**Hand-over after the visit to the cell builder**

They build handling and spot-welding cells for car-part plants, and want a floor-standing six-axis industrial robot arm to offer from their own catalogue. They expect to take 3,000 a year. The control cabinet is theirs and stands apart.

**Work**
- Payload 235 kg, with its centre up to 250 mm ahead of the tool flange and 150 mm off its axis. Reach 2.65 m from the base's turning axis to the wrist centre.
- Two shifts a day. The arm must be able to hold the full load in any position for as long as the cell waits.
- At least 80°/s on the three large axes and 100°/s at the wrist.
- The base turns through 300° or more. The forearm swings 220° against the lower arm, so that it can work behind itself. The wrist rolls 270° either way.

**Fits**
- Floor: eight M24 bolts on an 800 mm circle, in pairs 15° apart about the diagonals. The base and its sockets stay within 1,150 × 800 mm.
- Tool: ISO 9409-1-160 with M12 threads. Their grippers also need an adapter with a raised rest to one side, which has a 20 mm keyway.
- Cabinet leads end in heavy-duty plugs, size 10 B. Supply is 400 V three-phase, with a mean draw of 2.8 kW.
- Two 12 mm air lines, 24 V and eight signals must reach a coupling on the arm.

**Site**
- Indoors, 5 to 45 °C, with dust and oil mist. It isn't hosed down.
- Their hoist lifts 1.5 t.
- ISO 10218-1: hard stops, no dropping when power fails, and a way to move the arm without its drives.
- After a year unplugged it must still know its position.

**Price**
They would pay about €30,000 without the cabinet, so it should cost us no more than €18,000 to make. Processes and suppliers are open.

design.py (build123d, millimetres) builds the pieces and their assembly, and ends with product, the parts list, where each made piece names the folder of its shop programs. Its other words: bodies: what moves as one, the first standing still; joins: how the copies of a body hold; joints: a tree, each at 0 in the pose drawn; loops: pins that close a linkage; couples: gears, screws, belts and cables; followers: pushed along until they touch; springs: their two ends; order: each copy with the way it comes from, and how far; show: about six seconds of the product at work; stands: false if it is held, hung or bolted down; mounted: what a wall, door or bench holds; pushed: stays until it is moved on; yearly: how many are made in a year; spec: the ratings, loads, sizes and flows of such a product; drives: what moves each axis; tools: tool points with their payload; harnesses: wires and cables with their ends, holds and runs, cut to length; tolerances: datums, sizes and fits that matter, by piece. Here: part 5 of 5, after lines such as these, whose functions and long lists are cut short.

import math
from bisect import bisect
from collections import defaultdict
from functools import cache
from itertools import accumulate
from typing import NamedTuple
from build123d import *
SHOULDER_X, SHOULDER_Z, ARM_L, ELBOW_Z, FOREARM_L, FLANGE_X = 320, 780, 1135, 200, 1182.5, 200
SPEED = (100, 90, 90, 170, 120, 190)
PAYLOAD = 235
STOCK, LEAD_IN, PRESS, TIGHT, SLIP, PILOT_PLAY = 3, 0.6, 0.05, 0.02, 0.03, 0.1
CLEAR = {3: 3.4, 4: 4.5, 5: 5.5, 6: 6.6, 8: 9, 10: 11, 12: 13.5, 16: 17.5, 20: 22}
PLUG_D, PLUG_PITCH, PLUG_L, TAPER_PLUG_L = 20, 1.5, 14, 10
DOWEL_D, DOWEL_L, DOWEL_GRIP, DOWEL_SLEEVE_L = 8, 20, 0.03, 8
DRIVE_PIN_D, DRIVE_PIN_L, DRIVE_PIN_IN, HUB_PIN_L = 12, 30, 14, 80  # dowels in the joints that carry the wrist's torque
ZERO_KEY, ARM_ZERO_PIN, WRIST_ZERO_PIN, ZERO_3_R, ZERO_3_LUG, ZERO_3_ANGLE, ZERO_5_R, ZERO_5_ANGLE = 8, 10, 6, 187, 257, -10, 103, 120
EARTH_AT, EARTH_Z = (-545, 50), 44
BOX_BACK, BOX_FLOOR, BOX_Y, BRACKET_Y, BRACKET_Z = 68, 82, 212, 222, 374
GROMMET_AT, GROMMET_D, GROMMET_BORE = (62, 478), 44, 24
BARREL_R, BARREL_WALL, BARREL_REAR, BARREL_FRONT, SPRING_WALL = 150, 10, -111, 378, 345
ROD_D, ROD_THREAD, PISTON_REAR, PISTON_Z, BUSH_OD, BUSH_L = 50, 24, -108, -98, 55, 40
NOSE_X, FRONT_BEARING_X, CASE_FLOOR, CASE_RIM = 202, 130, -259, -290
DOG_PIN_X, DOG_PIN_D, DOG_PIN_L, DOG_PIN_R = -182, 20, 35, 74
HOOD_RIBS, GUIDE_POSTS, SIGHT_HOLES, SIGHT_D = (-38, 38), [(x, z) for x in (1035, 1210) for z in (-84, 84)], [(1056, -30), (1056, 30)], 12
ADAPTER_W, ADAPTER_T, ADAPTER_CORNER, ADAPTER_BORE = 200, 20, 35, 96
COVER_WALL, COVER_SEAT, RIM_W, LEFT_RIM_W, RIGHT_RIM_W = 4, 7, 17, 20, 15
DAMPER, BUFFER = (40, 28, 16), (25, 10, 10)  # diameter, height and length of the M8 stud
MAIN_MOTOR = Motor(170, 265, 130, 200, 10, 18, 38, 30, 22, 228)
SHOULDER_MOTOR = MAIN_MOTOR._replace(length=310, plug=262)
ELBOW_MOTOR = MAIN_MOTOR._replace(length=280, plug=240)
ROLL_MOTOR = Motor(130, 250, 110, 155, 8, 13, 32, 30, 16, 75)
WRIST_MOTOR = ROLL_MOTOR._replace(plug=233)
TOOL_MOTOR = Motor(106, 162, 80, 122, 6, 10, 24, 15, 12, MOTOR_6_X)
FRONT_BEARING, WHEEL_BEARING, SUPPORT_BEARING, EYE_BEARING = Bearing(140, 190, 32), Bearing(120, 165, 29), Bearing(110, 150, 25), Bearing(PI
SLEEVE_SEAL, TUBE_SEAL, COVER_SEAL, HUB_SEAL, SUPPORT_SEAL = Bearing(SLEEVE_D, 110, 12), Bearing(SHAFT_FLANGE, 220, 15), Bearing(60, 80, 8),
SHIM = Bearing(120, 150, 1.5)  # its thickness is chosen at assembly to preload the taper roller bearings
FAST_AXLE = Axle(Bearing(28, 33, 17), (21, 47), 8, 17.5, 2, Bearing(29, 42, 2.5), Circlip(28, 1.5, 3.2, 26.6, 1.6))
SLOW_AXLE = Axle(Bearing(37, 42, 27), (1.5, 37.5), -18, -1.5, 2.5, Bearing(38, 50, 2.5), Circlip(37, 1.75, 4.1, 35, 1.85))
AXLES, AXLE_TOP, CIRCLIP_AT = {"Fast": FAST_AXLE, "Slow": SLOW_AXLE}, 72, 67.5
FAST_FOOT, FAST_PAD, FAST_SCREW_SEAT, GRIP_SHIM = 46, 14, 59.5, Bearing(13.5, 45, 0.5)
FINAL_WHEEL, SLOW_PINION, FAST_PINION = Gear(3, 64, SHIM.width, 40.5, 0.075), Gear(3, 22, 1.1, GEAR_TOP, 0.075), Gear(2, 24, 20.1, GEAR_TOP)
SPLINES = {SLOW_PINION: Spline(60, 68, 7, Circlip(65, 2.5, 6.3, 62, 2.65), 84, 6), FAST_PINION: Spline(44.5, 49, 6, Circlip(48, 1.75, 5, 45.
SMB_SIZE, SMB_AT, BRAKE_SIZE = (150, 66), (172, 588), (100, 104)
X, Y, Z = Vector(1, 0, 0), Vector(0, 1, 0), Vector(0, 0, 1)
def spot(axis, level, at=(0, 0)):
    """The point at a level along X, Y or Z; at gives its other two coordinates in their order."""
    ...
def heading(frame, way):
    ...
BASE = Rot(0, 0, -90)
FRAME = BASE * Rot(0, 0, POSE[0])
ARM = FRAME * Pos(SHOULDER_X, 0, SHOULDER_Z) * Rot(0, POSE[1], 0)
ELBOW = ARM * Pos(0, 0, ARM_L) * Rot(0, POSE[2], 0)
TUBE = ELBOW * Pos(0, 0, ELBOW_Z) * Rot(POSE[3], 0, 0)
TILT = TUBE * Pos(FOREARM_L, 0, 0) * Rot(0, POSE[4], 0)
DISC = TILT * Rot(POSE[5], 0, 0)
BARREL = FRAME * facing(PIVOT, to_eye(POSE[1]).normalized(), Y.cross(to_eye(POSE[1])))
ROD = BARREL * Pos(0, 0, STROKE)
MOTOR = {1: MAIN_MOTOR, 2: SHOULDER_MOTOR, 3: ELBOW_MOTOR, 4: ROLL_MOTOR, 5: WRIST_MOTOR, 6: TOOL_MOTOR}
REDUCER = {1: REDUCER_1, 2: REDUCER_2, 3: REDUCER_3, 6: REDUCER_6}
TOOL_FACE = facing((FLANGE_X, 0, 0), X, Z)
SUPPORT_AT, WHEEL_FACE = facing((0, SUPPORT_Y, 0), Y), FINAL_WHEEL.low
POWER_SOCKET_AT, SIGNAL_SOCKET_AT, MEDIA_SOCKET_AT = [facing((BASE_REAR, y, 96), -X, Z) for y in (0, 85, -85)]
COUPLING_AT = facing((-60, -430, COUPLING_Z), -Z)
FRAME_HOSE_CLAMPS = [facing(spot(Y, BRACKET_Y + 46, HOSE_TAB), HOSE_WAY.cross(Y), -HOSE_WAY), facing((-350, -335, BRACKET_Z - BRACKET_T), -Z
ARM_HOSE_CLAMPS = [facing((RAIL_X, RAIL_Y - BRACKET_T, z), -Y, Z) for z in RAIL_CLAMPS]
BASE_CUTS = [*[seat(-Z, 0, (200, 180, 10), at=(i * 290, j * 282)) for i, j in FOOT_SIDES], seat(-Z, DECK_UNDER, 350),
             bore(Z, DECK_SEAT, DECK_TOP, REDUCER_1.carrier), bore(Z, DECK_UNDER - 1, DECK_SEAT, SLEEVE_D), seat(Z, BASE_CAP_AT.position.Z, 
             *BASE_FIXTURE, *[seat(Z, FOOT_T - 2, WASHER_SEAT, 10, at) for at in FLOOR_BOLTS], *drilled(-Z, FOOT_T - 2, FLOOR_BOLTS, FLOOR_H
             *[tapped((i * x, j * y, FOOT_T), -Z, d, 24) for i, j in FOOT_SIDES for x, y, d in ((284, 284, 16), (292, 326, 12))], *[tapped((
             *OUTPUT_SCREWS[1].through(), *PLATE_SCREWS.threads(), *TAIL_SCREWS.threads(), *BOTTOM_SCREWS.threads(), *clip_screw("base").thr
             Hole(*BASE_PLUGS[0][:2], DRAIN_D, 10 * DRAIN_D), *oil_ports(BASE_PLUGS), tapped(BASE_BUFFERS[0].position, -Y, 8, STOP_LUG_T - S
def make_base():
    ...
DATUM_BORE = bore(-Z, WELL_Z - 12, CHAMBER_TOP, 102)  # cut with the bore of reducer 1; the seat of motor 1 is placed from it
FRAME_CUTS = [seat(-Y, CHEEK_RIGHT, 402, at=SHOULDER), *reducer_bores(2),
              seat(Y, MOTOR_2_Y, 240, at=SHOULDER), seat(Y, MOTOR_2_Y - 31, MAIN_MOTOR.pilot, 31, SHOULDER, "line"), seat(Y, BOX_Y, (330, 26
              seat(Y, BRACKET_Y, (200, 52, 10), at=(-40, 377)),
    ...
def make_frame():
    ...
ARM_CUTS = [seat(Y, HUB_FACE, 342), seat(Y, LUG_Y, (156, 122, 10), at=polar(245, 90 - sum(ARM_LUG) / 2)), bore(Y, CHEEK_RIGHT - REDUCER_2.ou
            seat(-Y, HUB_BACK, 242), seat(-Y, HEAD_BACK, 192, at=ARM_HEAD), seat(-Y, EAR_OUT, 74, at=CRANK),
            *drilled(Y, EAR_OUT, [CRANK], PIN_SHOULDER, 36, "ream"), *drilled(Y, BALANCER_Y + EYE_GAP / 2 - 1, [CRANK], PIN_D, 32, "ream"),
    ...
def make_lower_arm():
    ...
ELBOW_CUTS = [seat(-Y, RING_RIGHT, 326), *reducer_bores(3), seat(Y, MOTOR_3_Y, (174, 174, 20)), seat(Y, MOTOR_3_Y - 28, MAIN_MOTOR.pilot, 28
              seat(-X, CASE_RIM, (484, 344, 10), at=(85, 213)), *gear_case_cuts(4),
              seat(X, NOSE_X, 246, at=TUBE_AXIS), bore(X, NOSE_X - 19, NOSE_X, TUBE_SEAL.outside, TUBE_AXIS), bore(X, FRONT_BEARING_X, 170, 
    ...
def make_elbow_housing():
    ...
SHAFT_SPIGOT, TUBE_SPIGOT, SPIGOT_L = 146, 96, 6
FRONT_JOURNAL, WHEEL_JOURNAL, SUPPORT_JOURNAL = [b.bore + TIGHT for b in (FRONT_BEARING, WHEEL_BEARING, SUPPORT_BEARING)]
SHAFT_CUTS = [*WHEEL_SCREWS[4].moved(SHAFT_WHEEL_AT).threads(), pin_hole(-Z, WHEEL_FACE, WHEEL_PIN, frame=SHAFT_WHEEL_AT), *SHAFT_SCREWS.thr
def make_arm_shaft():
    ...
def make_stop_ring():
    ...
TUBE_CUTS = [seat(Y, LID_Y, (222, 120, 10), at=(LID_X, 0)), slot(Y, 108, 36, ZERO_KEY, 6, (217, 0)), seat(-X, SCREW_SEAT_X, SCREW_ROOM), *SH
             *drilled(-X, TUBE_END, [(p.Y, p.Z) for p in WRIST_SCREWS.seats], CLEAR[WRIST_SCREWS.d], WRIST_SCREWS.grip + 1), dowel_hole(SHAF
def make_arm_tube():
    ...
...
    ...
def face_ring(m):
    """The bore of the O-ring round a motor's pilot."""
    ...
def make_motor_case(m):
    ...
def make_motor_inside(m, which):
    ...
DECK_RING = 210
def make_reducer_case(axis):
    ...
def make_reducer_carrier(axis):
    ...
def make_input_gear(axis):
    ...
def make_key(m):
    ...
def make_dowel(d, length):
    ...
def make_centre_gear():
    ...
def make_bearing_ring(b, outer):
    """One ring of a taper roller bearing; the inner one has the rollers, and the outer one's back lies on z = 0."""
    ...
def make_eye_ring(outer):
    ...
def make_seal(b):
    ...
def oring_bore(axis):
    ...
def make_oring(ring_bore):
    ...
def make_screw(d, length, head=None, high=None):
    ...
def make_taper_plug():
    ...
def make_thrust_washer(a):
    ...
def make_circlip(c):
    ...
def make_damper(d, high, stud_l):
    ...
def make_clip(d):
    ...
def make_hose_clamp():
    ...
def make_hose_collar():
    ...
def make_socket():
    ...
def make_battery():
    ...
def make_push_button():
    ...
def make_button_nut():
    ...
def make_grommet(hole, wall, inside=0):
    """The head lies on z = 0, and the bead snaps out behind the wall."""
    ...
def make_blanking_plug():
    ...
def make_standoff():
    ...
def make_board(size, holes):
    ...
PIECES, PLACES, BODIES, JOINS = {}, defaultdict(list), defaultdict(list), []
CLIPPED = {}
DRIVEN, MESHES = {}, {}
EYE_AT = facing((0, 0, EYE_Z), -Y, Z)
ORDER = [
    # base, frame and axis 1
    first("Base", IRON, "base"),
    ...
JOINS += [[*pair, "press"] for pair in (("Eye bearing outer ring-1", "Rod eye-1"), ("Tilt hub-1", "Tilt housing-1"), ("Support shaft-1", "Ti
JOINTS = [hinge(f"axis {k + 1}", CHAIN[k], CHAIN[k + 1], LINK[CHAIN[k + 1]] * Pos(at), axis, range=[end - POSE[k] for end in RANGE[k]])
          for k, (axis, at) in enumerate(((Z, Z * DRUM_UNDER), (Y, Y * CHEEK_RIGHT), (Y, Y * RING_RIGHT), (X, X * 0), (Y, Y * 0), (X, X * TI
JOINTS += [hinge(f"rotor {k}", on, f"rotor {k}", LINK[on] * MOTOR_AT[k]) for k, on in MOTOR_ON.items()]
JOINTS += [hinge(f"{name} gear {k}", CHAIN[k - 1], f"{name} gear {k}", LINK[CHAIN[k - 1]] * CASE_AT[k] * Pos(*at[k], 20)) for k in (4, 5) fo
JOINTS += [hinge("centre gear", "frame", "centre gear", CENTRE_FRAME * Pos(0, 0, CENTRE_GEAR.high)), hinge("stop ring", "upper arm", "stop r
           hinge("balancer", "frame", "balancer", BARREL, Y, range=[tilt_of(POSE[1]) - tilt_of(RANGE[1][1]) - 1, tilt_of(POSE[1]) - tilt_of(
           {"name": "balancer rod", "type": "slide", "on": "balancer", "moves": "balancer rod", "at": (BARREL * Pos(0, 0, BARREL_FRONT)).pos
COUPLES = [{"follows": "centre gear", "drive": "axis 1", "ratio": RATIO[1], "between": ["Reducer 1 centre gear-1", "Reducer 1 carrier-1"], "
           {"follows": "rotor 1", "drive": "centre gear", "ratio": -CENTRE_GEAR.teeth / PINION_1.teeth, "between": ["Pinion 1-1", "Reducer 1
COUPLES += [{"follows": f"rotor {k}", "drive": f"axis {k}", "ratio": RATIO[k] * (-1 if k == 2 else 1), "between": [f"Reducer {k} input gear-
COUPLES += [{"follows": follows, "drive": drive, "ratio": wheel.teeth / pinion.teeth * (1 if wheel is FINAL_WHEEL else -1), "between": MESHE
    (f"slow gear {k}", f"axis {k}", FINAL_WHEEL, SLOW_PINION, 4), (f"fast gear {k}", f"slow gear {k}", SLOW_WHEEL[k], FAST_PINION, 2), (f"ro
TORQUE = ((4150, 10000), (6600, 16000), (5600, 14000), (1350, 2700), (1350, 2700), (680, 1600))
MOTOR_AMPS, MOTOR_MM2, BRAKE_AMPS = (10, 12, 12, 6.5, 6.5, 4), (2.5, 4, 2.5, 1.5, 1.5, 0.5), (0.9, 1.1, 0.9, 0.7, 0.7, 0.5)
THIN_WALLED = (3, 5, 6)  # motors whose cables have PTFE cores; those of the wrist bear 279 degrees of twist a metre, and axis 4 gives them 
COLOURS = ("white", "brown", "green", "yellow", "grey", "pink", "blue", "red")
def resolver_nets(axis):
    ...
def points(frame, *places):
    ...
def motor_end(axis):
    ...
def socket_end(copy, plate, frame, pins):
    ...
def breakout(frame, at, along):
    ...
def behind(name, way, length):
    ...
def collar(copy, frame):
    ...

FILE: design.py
def cable(kind, start, end, nets, first, second, amps, colours=COLOURS):
    return {"kind": kind, "from": start, "to": end, "cores": [[net, str(a), str(b), colour, 0 if net == "PE" else amps] for net, a, b, colour in zip(nets, first, second, colours)]}


def motor_cables(k):
    return [cable(f"4x{MOTOR_MM2[k - 1]} screened {'PTFE ' * (k in THIN_WALLED)}robot cable", "power", f"motor{k}", [f"U{k}", f"V{k}", f"W{k}", "PE"], range(4 * k - 3, 4 * k + 1), range(1, 5), MOTOR_AMPS[k - 1], ("black", "brown", "grey", "green-yellow")),
            cable("2x0.5 robot cable", "brakes", f"motor{k}", [f"BRAKE{k}", "GND"], (k, k + 6), (5, 6), BRAKE_AMPS[k - 1]),
            cable("8x0.14 screened twisted pair robot cable", f"resolver{k}", f"motor{k}", resolver_nets(k), range(1, 9), range(7, 15), 0.03)]  # its screen shares the ground pin at the board


def sleeved(*via, cover="sleeve"):
    return {"via": list(via), "cover": cover}


HARNESSES = [
    {"name": "Manipulator", "after": "Adapter block-1",
     "ends": {"power": socket_end("Socket-2", "Connector plate-1", BASE * POWER_SOCKET_AT, 25), "signal": socket_end("Socket-3", "Connector plate-1", BASE * SIGNAL_SOCKET_AT, 10),
              "media": socket_end("Socket-4", "Connector plate-1", BASE * MEDIA_SOCKET_AT, 16), "tool": socket_end("Socket-1", "Coupling plate-1", ARM * COUPLING_AT, 16),
              "earth": {"on": "Earth screw-1", "by": "ring M6", "at": (BASE * Pos(*EARTH_AT, EARTH_Z)).position, "out": heading(BASE, X), "row": Z},
              "link": {"board": "Measurement board-1", "ref": "J1"}, "release": {"board": "Brake release board-1", "ref": "J1"}, "brakes": {"board": "Brake release board-1", "ref": "J2"},
              **{f"resolver{k}": {"board": "Measurement board-1", "ref": f"J{k + 2}", "keyed": "by a numbered sleeve"} for k in MOTOR}, **{f"motor{k}": motor_end(k) for k in MOTOR}},
     "holds": {**CLIPPED, "tail": behind("base", heading(BASE, -X), 50), "well": behind("centre", Z, 30), "box": breakout(FRAME, (100, 118, 484), (3, 1, 0.5)), "side": breakout(ELBOW, (158, 130, 287), (0, 1, -2)),
               "grommet": {"by": "Cable grommet-1", "after": "Cable grommet-1", **breakout(FRAME, spot(Y, BOX_FLOOR - 4, GROMMET_AT), Y)},
               "loop": {**CLIPPED["loop"], "after": CLIPPED["loop"]["by"]}, "wrist": behind("cheek", heading(TUBE, X), 25), "left": collar("Hose collar-1", FRAME * FRAME_HOSE_CLAMPS[0]), "right": collar("Hose collar-2", FRAME * FRAME_HOSE_CLAMPS[1]),
               "rail": collar("Hose collar-3", ARM * ARM_HOSE_CLAMPS[0])},

     "runs": [["power", 166, "tail"], ["signal", 200, "tail"], ["media", 200, "tail"], ["earth", 115, "tail"], ["tail", 50, "base"],
              # Axis 1 winds and unwinds a loose loop on the bottom plate; the cables lie open there and in the liner of axis 4, so that each twists by itself.
              ["base", 1150, *points(BASE, (-250, -40, 80), (-100, -165, 60), (60, -180, 50), (150, -90, 50), (110, 5, 65), (25, 10, 120), (0, 0, 210), (0, 0, 300)), "centre"], ["centre", 30, "well"],
              sleeved("well", 275, *points(FRAME, (10, 20, 570)), "motor1"),
              sleeved("well", 570, *points(FRAME, (0, 40, 530), (10, 130, 565), (25, 205, 615), (80, 265, 715)), "motor2", cover="orange sleeve"),
              sleeved("well", 160, *points(FRAME, (15, 3, 468), (52, 25, 484)), "grommet"), sleeved("grommet", 62, "box"),
              ["box", 220, "link"], ["box", 165, "release"], ["box", 175, "brakes"], *[["box", 180 + 7 * k, f"resolver{k}"] for k in MOTOR],
              sleeved("well", 290, *points(FRAME, (25, -40, 490), (80, -125, 470)), "frame"),
              sleeved("frame", 860, *points(FRAME, (150, -330, 470), (220, -420, 600), (280, -385, 750)), *points(ARM, (10, -290, 90), (35, -257, 220)), "hub"),
              sleeved("hub", 625, "head"),
              sleeved("head", 950, *points(ARM, (0, -285, 1040)), *points(ELBOW, (0, -381, -3), (-20, -431, 102), (0, -404, 194), (60, -303, 280), (130, -167, 335)), "top"),
              sleeved("top", 175, *points(ELBOW, (168, 80, 340)), "side"),
              sleeved("side", 358, *points(ELBOW, (200, 182, 150), (215, 195, 50)), "motor3"),
              sleeved("side", 670, *points(ELBOW, (140, 215, 130), (40, 250, 20), (-100, 235, -50)), "motor4"),
              sleeved("side", 700, *points(ELBOW, (150, 225, 110), (56, 275, -5), (-160, 270, 0)), "case"),
              ["case", 2000, *points(ELBOW, (-400, 195, 25), (-515, 90, 120), (-470, 10, 195), (-350, 0, 200), (0, 0, 200)),
               *points(TUBE, (560, 0, 0), (660, 3, 5), (735, 35, 60), (800, 60, 75), (865, 85, 74), (910, 115, 64)), "cheek"],
              ["cheek", 25, "wrist"], ["wrist", 320, *points(TUBE, (1045, 140, 55), (1078, 142, 5), (1040, 138, -38), (990, 135, -20)), "motor5"],
              # Axis 5 winds a rolling loop onto its drum, under the left cover.
              ["wrist", 225, *points(TUBE, (1060, 145, 45), (1082, 155, 0)), "loop"],
              sleeved("loop", 662, *points(TUBE, (980, 164, -55), (920, 164, 5), (980, 164, 66), (FOREARM_L, 163, 67), (1249, 163, 0), (1230, 163, -48)), "spool", cover="braid"),
              ["spool", 185, *points(TILT * SUPPORT_AT, (5, 48, 30), (-12, 15, 0)), "motor6"],
              sleeved("well", 560, *points(FRAME, (-10, 50, 510), (-4, 140, 540), (-10, 235, 600), (-100, 272, 612)), "left"),
              sleeved("left", 1040, *points(FRAME, (-410, 235, 380), (-540, 60, 300), (-525, -200, 305)), "right", cover="conduit 56"),
              sleeved("right", 1230, *points(FRAME, (-110, -460, 350), (80, -530, 430), (230, -540, 580), (250, -490, 760)), "rail", cover="conduit 56"),
              ["rail", 585, "tool"]],
     "wires": [["PE", "power.25", "earth", "4 mm2 green-yellow", 0]],
     "cables": [*[c for k in MOTOR for c in motor_cables(k)],
                cable("4x0.25 screened twisted pair robot cable", "signal", "link", ["+24V", "GND", "LINK_A", "LINK_B"], range(1, 5), range(1, 5), 0.2),
                cable("4x0.75 robot cable", "signal", "release", ["+24V_BU", "RELEASE", "GND", "GND"], range(5, 9), range(1, 5), 4.8),
                cable("4x1.5 robot cable", "media", "tool", ["TOOL_24V", "TOOL_0V", "TOOL_SWITCHED", "PE"], range(1, 5), range(1, 5), 5, ("brown", "blue", "black", "green-yellow")),
                cable("8x0.25 screened twisted pair robot cable", "media", "tool", [f"TOOL_IO{n}" for n in range(1, 9)], range(5, 13), range(5, 13), 0.5),
                *[{"kind": f"{colour} PU hose 12x8", "d": 12, "from": "media", "to": "tool"} for colour in ("blue", "green")]]},
    {"name": "Battery lead", "after": "Battery-1",
     "ends": {"pack": {"on": "Battery-1", "by": "lead", "at": (FRAME * BATTERY_AT * Pos(18, 34, 30)).position, "out": heading(FRAME, -Y), "row": heading(FRAME, X)}, "board": {"board": "Measurement board-1", "ref": "J2"}},
     "runs": [["pack", 125, "board"]],
     "wires": [["VBAT", "pack.1", "board.1", "AWG24 red", 0.05], ["GND", "pack.2", "board.2", "AWG24 black", 0.05]]}]


# ================================================================ tolerances
IN_LINE = 0.03  # a motor's bore to its reducer's; on axes 2 and 3 both are too large for the boring head, and are jig-ground in one holding
POSITION = {**{bearing.outside: 0.08 for bearing in (FRONT_BEARING, WHEEL_BEARING, SUPPORT_BEARING)}, FAST_FOOT: 0.08, DOWEL_D: 0.06, DRIVE_PIN_D: 0.05, ARM_ZERO_PIN: 0.15, WRIST_ZERO_PIN: 0.1,
            TOOL_MOTOR.pilot: IN_LINE, ADAPTER_BORE: 0.03}  # by diameter
FRAME_POSITION = {**POSITION, MAIN_MOTOR.pilot: 0.12, DATUM_BORE.size: 0.12}  # together they take 0.09 at most of the 0.2 of backlash at the pinion of axis 1
CASE_POSITION = {**POSITION, DRIVE_PIN_D: 0.08}  # the slow axle's mesh is set about this dowel at assembly
RIM_POSITION = {DOWEL_D: 0.07}  # the sleeves that centre the gear cover on a lip seal
FORK_POSITION = {**CASE_POSITION, TUBE_SPIGOT: 0.08}  # within the play of the tube's spigot
M6_BAND = [0.015 - TIGHT, 0.035 - TIGHT]  # m6 on the journals of the taper roller bearings, from the size as drawn


def band(cut, position, grade):
    """Bores are H8, and H7 where they carry a reducer, its motor, a bearing, an axle or a dowel, unless they are hardened after reaming. A reducer's bore is the datum that holds the others in place."""
    if cut.kind == "ream" or cut[2] in position:
        return {"size": grade, "position": IN_LINE if cut.kind == "line" else position.get(round(cut[2]), 0.2)}
    return {"size": "H7" if any(cut[2] == r.body for r in REDUCER.values()) else "H8"}


def limits(cuts=(), journals=(), position=POSITION, grade="H7"):
    features = [{"at": cut.at + cut.way * cut.deep / 2, "d": cut[2], "ra": 1.6, **band(cut, position, grade)} for cut in cuts if cut.kind in ("fit", "line", "ream")]
    return {"general": "ISO 2768-mK", "features": features + [{"at": at, "d": d, "size": M6_BAND, "position": 0.03, "ra": 0.8} for at, d in journals]}


TOLERANCES = {"Base": limits(BASE_CUTS), "Frame": limits(FRAME_CUTS, position=FRAME_POSITION), "Lower arm": limits(ARM_CUTS), "Elbow housing": limits(ELBOW_CUTS, position=CASE_POSITION | RIM_POSITION),
              "Arm tube": limits(TUBE_CUTS), "Wrist fork": limits(FORK_CUTS, position=FORK_POSITION), "Tilt housing": limits(TILT_CUTS), "Gear cover": limits(CASE_COVER_CUTS, position=RIM_POSITION),
              "Arm shaft": limits(SHAFT_CUTS, [(X * (CASE_FLOOR + 15), WHEEL_JOURNAL), (X * (FRONT_BEARING_X + 15), FRONT_JOURNAL)]),
              "Tool flange": limits(TOOL_DISC.cuts), "Adapter plate": limits(ADAPTER_CUTS), "Slow axle": limits(FOOT_CUTS, grade="H8"),
              "Tilt hub": limits(TILT_HUB.cuts, [(Z * -15, WHEEL_JOURNAL)], grade="H8"), "Support shaft": limits(journals=[(Z * -15, SUPPORT_JOURNAL)])}


def placed(name, piece):
    return [at * piece for at in PLACES[name]]


if __name__ == "__main__":
    assembly = Compound(children=[
        *placed("Base", make_base()),  # Base
        *placed("Base sleeve", make_round(BASE_SLEEVE)),  # Base sleeve
        *placed("Screw cap", make_screw(PLUG_D, PLUG_L, 42, 12)),  # Screw cap
        *placed("Taper oil plug", make_taper_plug()),  # Taper oil plug
        *placed("Stop buffer", make_damper(*BUFFER)),  # Stop buffer
        *placed("Earth screw", make_screw(6, 10)),  # Earth screw
        *placed("Cable clip 40", make_clip(40)),  # Cable clip 40
        *placed("Screw M6x10 with thread lock", make_screw(6, 10)),  # Screw M6x10 with thread lock
        *placed("Reducer 1 case", make_reducer_case(1)),  # Reducer 1 case
        *placed("Reducer 1 carrier", make_reducer_carrier(1)),  # Reducer 1 carrier
        *placed("Reducer 1 centre gear", make_centre_gear()),  # Reducer 1 centre gear
        *placed("O-ring 210", make_oring(DECK_RING)),  # O-ring 210
        *placed("O-ring 385", make_oring(oring_bore(1))),  # O-ring 385
        *placed("Frame", make_frame()),  # Frame
        *placed("Screw M12x55", make_screw(12, 55)),  # Screw M12x55
        *placed("Stop pin", make_round(STOP_PIN)),  # Stop pin
        *placed("Stop screw with thread lock", make_round(Round(steps((8, -20, 0))))),  # Stop screw with thread lock
        *placed("Screw M16x50", make_screw(16, 50)),  # Screw M16x50
        *placed("Bottom plate", make_plate("Bottom plate")),  # Bottom plate
        *placed("Sleeve seal", make_seal(SLEEVE_SEAL)),  # Sleeve seal
        *placed("Cable bracket", make_angle("Cable bracket")),  # Cable bracket
        *placed("Screw M6x16", make_screw(6, 16)),  # Screw M6x16
        *placed("Cable clip 28", make_clip(28)),  # Cable clip 28
        *placed("Main motor case", make_motor_case(MAIN_MOTOR)),  # Main motor case
        *placed("Main motor stator", make_motor_inside(MAIN_MOTOR, "stator")),  # Main motor stator
        *placed("Main motor brake", make_motor_inside(MAIN_MOTOR, "brake")),  # Main motor brake
        *placed("Main motor resolver", make_motor_inside(MAIN_MOTOR, "resolver")),  # Main motor resolver
        *placed("Main motor rotor", make_motor_inside(MAIN_MOTOR, "rotor")),  # Main motor rotor
        *placed("Pinion 1", make_gear("Pinion 1")),  # Pinion 1
        *placed("Key 6", make_key(MAIN_MOTOR)),  # Key 6
        *placed("O-ring 136", make_oring(face_ring(MAIN_MOTOR))),  # O-ring 136
        *placed("Screw M10x35", make_screw(10, 35)),  # Screw M10x35
        *placed("Oil plug", make_screw(PLUG_D, PLUG_L, 25, 4)),  # Oil plug
        *placed("Damper", make_damper(*DAMPER)),  # Damper
        *placed("Reducer 2 case", make_reducer_case(2)),  # Reducer 2 case
        *placed("Reducer 2 carrier", make_reducer_carrier(2)),  # Reducer 2 carrier
        *placed("O-ring 330", make_oring(oring_bore(2))),  # O-ring 330
        *placed("Lower arm", make_lower_arm()),  # Lower arm
        *placed("Shoulder motor case", make_motor_case(SHOULDER_MOTOR)),  # Shoulder motor case
        *placed("Shoulder motor stator", make_motor_inside(SHOULDER_MOTOR, "stator")),  # Shoulder motor stator
        *placed("Shoulder motor brake", make_motor_inside(SHOULDER_MOTOR, "brake")),  # Shoulder motor brake
        *placed("Shoulder motor resolver", make_motor_inside(SHOULDER_MOTOR, "resolver")),  # Shoulder motor resolver
        *placed("Shoulder motor rotor", make_motor_inside(SHOULDER_MOTOR, "rotor")),  # Shoulder motor rotor
        *placed("Reducer 2 input gear", make_input_gear(2)),  # Reducer 2 input gear
        *placed("Reducer 6 case", make_reducer_case(6)),  # Reducer 6 case
        *placed("Reducer 6 carrier", make_reducer_carrier(6)),  # Reducer 6 carrier
        *placed("O-ring 147", make_oring(oring_bore(6))),  # O-ring 147
        *placed("Tilt housing", make_tilt_housing()),  # Tilt housing
        *placed("Screw M8x30", make_screw(8, 30)),  # Screw M8x30
        *placed("Tool motor case", make_motor_case(TOOL_MOTOR)),  # Tool motor case
        *placed("Tool motor stator", make_motor_inside(TOOL_MOTOR, "stator")),  # Tool motor stator
        *placed("Tool motor brake", make_motor_inside(TOOL_MOTOR, "brake")),  # Tool motor brake
        *placed("Tool motor resolver", make_motor_inside(TOOL_MOTOR, "resolver")),  # Tool motor resolver
        *placed("Tool motor rotor", make_motor_inside(TOOL_MOTOR, "rotor")),  # Tool motor rotor
        *placed("Reducer 6 input gear", make_input_gear(6)),  # Reducer 6 input gear
        *placed("Key 4", make_key(TOOL_MOTOR)),  # Key 4
        *placed("O-ring 86", make_oring(face_ring(TOOL_MOTOR))),  # O-ring 86
        *placed("Screw M6x20 with thread lock", make_screw(6, 20)),  # Screw M6x20 with thread lock
        *placed("Motor cover gasket", make_gasket(MOTOR_COVER)),  # Motor cover gasket
        *placed("Motor cover", make_cover(MOTOR_COVER, MOTOR_COVER_CUTS)),  # Motor cover
        *placed("Wrist fork", make_wrist_fork()),  # Wrist fork
        *placed("Cable clip 18", make_clip(18)),  # Cable clip 18
        *placed("Hub seal", make_seal(HUB_SEAL)),  # Hub seal
        *placed("Support seal", make_seal(SUPPORT_SEAL)),  # Support seal
        *placed("Tilt hub", make_round(TILT_HUB)),  # Tilt hub
        *placed("Hub dowel", make_dowel(DRIVE_PIN_D, HUB_PIN_L)),  # Hub dowel
        *placed("Drive dowel", make_dowel(DRIVE_PIN_D, DRIVE_PIN_L)),  # Drive dowel
        *placed("Wheel bearing outer ring", make_bearing_ring(WHEEL_BEARING, outer=True)),  # Wheel bearing outer ring
        *placed("Wheel bearing inner ring", make_bearing_ring(WHEEL_BEARING, outer=False)),  # Wheel bearing inner ring
        *placed("Preload shim", make_ring(SHIM.bore + 0.2, SHIM.outside, SHIM.width)),  # Preload shim
        *placed("Support bearing outer ring", make_bearing_ring(SUPPORT_BEARING, outer=True)),  # Support bearing outer ring
        *placed("Support bearing inner ring", make_bearing_ring(SUPPORT_BEARING, outer=False)),  # Support bearing inner ring
        *placed("Support shaft", make_round(SUPPORT_SHAFT)),  # Support shaft
        *placed("Screw M8x70 with thread lock", make_screw(8, 70)),  # Screw M8x70 with thread lock
        *placed("Cable clip 12", make_clip(12)),  # Cable clip 12
        *placed("Final wheel", make_gear("Final wheel")),  # Final wheel
        *placed("Screw M12x100 with thread lock", make_screw(12, 100)),  # Screw M12x100 with thread lock
        *placed("Fast pinion", make_gear("Fast pinion")),  # Fast pinion
        *placed("Fast wheel 5", make_gear("Fast wheel 5", FAST_PINION)),  # Fast wheel 5
        *placed("Fast friction shim", make_ring(*GRIP_SHIM)),  # Fast friction shim
        *placed("Fast axle", make_fast_axle()),  # Fast axle
        *placed("Screw M12x70 with thread lock", make_screw(12, 70)),  # Screw M12x70 with thread lock
        *placed("Fast thrust washer", make_thrust_washer(FAST_AXLE)),  # Fast thrust washer
        *placed("Fast needle bearing", make_ring(*AXLES["Fast"].needles)),  # Fast needle bearing
        *placed("Fast circlip", make_circlip(FAST_AXLE.circlip)),  # Fast circlip
        *placed("Fast wheel circlip", make_circlip(SPLINES[FAST_PINION].circlip)),  # Fast wheel circlip
        *placed("Slow pinion", make_gear("Slow pinion")),  # Slow pinion
        *placed("Slow wheel 5", make_gear("Slow wheel 5", SLOW_PINION)),  # Slow wheel 5
        *placed("Slow axle", make_slow_axle()),  # Slow axle
        *placed("Screw M12x35 with thread lock", make_screw(12, 35)),  # Screw M12x35 with thread lock
        *placed("Slow thrust washer", make_thrust_washer(SLOW_AXLE)),  # Slow thrust washer
        *placed("Slow needle bearing", make_ring(*AXLES["Slow"].needles)),  # Slow needle bearing
        *placed("Slow circlip", make_circlip(SLOW_AXLE.circlip)),  # Slow circlip
        *placed("Slow wheel circlip", make_circlip(SPLINES[SLOW_PINION].circlip)),  # Slow wheel circlip
        *placed("Wrist motor case", make_motor_case(WRIST_MOTOR)),  # Wrist motor case
        *placed("Wrist motor stator", make_motor_inside(WRIST_MOTOR, "stator")),  # Wrist motor stator
        *placed("Wrist motor brake", make_motor_inside(WRIST_MOTOR, "brake")),  # Wrist motor brake
        *placed("Wrist motor resolver", make_motor_inside(WRIST_MOTOR, "resolver")),  # Wrist motor resolver
        *placed("Wrist motor rotor", make_motor_inside(WRIST_MOTOR, "rotor")),  # Wrist motor rotor
        *placed("Pinion 5", make_gear("Pinion 5")),  # Pinion 5
        *placed("Key 5", make_key(WRIST_MOTOR)),  # Key 5
        *placed("O-ring 116", make_oring(face_ring(WRIST_MOTOR))),  # O-ring 116
        *placed("Screw M8x25", make_screw(8, 25)),  # Screw M8x25
        *placed("Right wrist gasket", make_gasket(RIGHT_COVER)),  # Right wrist gasket
        *placed("Right wrist cover", make_cover(RIGHT_COVER, RIGHT_COVER_CUTS)),  # Right wrist cover
        *placed("Tool flange", make_round(TOOL_DISC)),  # Tool flange
        *placed("Screw M12x30 with thread lock", make_screw(12, 30)),  # Screw M12x30 with thread lock
        *placed("Arm tube", make_arm_tube()),  # Arm tube
        *placed("Dowel", make_dowel(DOWEL_D, DOWEL_L)),  # Dowel
        *placed("Arm shaft", make_arm_shaft()),  # Arm shaft
        *placed("Screw M10x45 with thread lock", make_screw(10, 45)),  # Screw M10x45 with thread lock
        *placed("Front bearing outer ring", make_bearing_ring(FRONT_BEARING, outer=True)),  # Front bearing outer ring
        *placed("Front bearing inner ring", make_bearing_ring(FRONT_BEARING, outer=False)),  # Front bearing inner ring
        *placed("Stop ring", make_stop_ring()),  # Stop ring
        *placed("Dog pin", make_dowel(DOG_PIN_D, DOG_PIN_L)),  # Dog pin
        *placed("Reducer 3 case", make_reducer_case(3)),  # Reducer 3 case
        *placed("Reducer 3 carrier", make_reducer_carrier(3)),  # Reducer 3 carrier
        *placed("O-ring 263", make_oring(oring_bore(3))),  # O-ring 263
        *placed("Elbow housing", make_elbow_housing()),  # Elbow housing
        *placed("Tube seal", make_seal(TUBE_SEAL)),  # Tube seal
        *placed("Tube sleeve", make_round(TUBE_SLEEVE)),  # Tube sleeve
        *placed("Fast wheel 4", make_gear("Fast wheel 4", FAST_PINION)),  # Fast wheel 4
        *placed("Slow wheel 4", make_gear("Slow wheel 4", SLOW_PINION)),  # Slow wheel 4
        *placed("Roll motor case", make_motor_case(ROLL_MOTOR)),  # Roll motor case
        *placed("Roll motor stator", make_motor_inside(ROLL_MOTOR, "stator")),  # Roll motor stator
        *placed("Roll motor brake", make_motor_inside(ROLL_MOTOR, "brake")),  # Roll motor brake
        *placed("Roll motor resolver", make_motor_inside(ROLL_MOTOR, "resolver")),  # Roll motor resolver
        *placed("Roll motor rotor", make_motor_inside(ROLL_MOTOR, "rotor")),  # Roll motor rotor
        *placed("Pinion 4", make_gear("Pinion 4")),  # Pinion 4
        *placed("Dowel sleeve", make_ring(CLEAR[6], DOWEL_D, DOWEL_SLEEVE_L)),  # Dowel sleeve
        *placed("Gear cover gasket", make_gasket(CASE_COVER)),  # Gear cover gasket
        *placed("Gear cover", make_gear_cover()),  # Gear cover
        *placed("Cover seal", make_seal(COVER_SEAL)),  # Cover seal
        *placed("Liner bush", make_round(LINER_BUSH)),  # Liner bush
        *placed("Liner mouth", make_round(LINER_MOUTH)),  # Liner mouth
        *placed("Cable liner", make_cable_liner()),  # Cable liner
        *placed("Screw M12x50", make_screw(12, 50)),  # Screw M12x50
        *placed("Elbow motor case", make_motor_case(ELBOW_MOTOR)),  # Elbow motor case
        *placed("Elbow motor stator", make_motor_inside(ELBOW_MOTOR, "stator")),  # Elbow motor stator
        *placed("Elbow motor brake", make_motor_inside(ELBOW_MOTOR, "brake")),  # Elbow motor brake
        *placed("Elbow motor resolver", make_motor_inside(ELBOW_MOTOR, "resolver")),  # Elbow motor resolver
        *placed("Elbow motor rotor", make_motor_inside(ELBOW_MOTOR, "rotor")),  # Elbow motor rotor
        *placed("Reducer 3 input gear", make_input_gear(3)),  # Reducer 3 input gear
        *placed("Rod guide", make_round(ROD_GUIDE)),  # Rod guide
        *placed("Bush", make_ring(ROD_D + 0.05, BUSH_OD, BUSH_L)),  # Bush
        *placed("Pull rod", make_round(PULL_ROD)),  # Pull rod
        *placed("Piston", make_round(PISTON)),  # Piston
        *placed("Screw M20x60 with thread lock", make_screw(20, 60)),  # Screw M20x60 with thread lock
        *placed("Rod eye", make_rod_eye()),  # Rod eye
        *placed("Eye bearing outer ring", make_eye_ring(outer=True)),  # Eye bearing outer ring
        *placed("Eye bearing inner ring", make_eye_ring(outer=False)),  # Eye bearing inner ring
        *placed("Bearing block", make_bearing_block()),  # Bearing block
        *placed("Balancer barrel", make_balancer_barrel()),  # Balancer barrel
        *placed("Trunnion", make_round(TRUNNION)),  # Trunnion
        *placed("Outer spring", make_spring("outer")),  # Outer spring
        *placed("Middle spring", make_spring("middle")),  # Middle spring
        *placed("Inner spring", make_spring("inner")),  # Inner spring
        *placed("End plate", make_plate("End plate")),  # End plate
        *placed("Screw M10x25 with thread lock", make_screw(10, 25)),  # Screw M10x25 with thread lock
        *placed("End cap", make_plate("End cap")),  # End cap
        *placed("Screw M16x60", make_screw(16, 60)),  # Screw M16x60
        *placed("Eye pin", make_round(EYE_PIN)),  # Eye pin
        *placed("Left hose bracket", make_angle("Left hose bracket")),  # Left hose bracket
        *placed("Hose clamp", make_hose_clamp()),  # Hose clamp
        *placed("Hose collar", make_hose_collar()),  # Hose collar
        *placed("Screw M8x20", make_screw(8, 20)),  # Screw M8x20
        *placed("Right hose bracket", make_plate("Right hose bracket")),  # Right hose bracket
        *placed("Hose rail", make_plate("Hose rail")),  # Hose rail
        *placed("Coupling plate", make_angle("Coupling plate")),  # Coupling plate
        *placed("Socket", make_socket()),  # Socket
        *placed("Screw M4x10", make_screw(4, 10)),  # Screw M4x10
        *placed("Connector plate", make_plate("Connector plate")),  # Connector plate
        *placed("Adapter plate", make_adapter_plate()),  # Adapter plate
        *placed("Centring ring", make_round(CENTRING_RING)),  # Centring ring
        *placed("Screw M12x25 with thread lock", make_screw(12, 25)),  # Screw M12x25 with thread lock
        *placed("Adapter block", make_adapter_block()),  # Adapter block
        *placed("Screw M12x45 with thread lock", make_screw(12, 45)),  # Screw M12x45 with thread lock
        *placed("Cable grommet", make_grommet(GROMMET_D, BOX_FLOOR - BOX_BACK, GROMMET_BORE)),  # Cable grommet
        *placed("Board cover", make_plate("Board cover")),  # Board cover
        *placed("Push button", make_push_button()),  # Push button
        *placed("Button nut", make_button_nut()),  # Button nut
        *placed("Blanking plug", make_blanking_plug()),  # Blanking plug
        *placed("Standoff", make_standoff()),  # Standoff
        *placed("Measurement board", make_board(SMB_SIZE, SMB_HOLES)),  # Measurement board
        *placed("Brake release board", make_board(BRAKE_SIZE, BRAKE_HOLES)),  # Brake release board
        *placed("Screw M3x8", make_screw(3, 8)),  # Screw M3x8
        *placed("Battery", make_battery()),  # Battery
        *placed("Screw M4x12", make_screw(4, 12)),  # Screw M4x12
        *placed("Board cover gasket", make_box_gasket()),  # Board cover gasket
        *placed("Button guard", make_button_guard()),  # Button guard
        *placed("Rear cover", make_plate("Rear cover")),  # Rear cover
        *placed("Tube lid", make_plate("Tube lid")),  # Tube lid
        *placed("Cable tray", make_plate("Cable tray")),  # Cable tray

        *placed("Left wrist gasket", make_gasket(LEFT_COVER)),  # Left wrist gasket
        *placed("Left wrist cover", make_cover(LEFT_COVER, LEFT_COVER_CUTS)),  # Left wrist cover
        *placed("Cover plug", make_grommet(SIGHT_D, COVER_WALL)),  # Cover plug
    ])

product = {
    "name": "Six-axis industrial robot arm, 235 kg, 2.65 m",
    "yearly": 3000,
    "pieces": PIECES, "bodies": BODIES, "joins": JOINS, "joints": JOINTS, "couples": COUPLES, "order": ORDER, "harnesses": HARNESSES,
    "followers": [{"joint": "stop ring", "between": ["Stop ring-1", "Elbow housing-1"], "pushed": True}],
    "loops": [{"between": ["balancer rod", "lower arm"], "at": (ROD * EYE_AT).position, "axis": heading(FRAME, Y)}],
    "springs": [{"copy": f"{which.title()} spring-1", "from": ["balancer", (BARREL * Pos(0, 0, SPRING_WALL + level)).position], "to": ["balancer rod", (ROD * Pos(0, 0, PISTON_Z + level)).position]} for which, level in SPRING_LEVEL.items()],
    "drives": [{"joint": f"axis {k + 1}", "by": DRIVEN[k + 1], "rated": rated, "peak": peak, "speed": SPEED[k], "brake": True} for k, (rated, peak) in enumerate(TORQUE)],
    "tools": [{"on": "Tool flange-1", "at": (DISC * TOOL_FACE).position, "payload_kg": PAYLOAD}],
    "tolerances": TOLERANCES,
    "stands": False, "mounted": ["Base-1"],
    "spec": {"grams": 1300000, "volts": 400, "watts": 2800},
    "show": [{"move": {"axis 2": 70, "axis 3": -15, "axis 4": 1, "axis 5": -35.5}, "seconds": 1.3},
             {"move": {"axis 6": 90}, "seconds": 0.6},
             {"move": {"axis 1": 55, "axis 2": 35, "axis 3": -50, "axis 4": 91, "axis 5": -135}, "seconds": 1.3},
             {"move": {"axis 1": 120, "axis 2": 85, "axis 3": -30, "axis 4": 1, "axis 5": -35.5, "axis 6": -90}, "seconds": 1.4},
             {"move": {f"axis {k}": 0 for k in range(1, 7)}, "seconds": 1.7}],
}
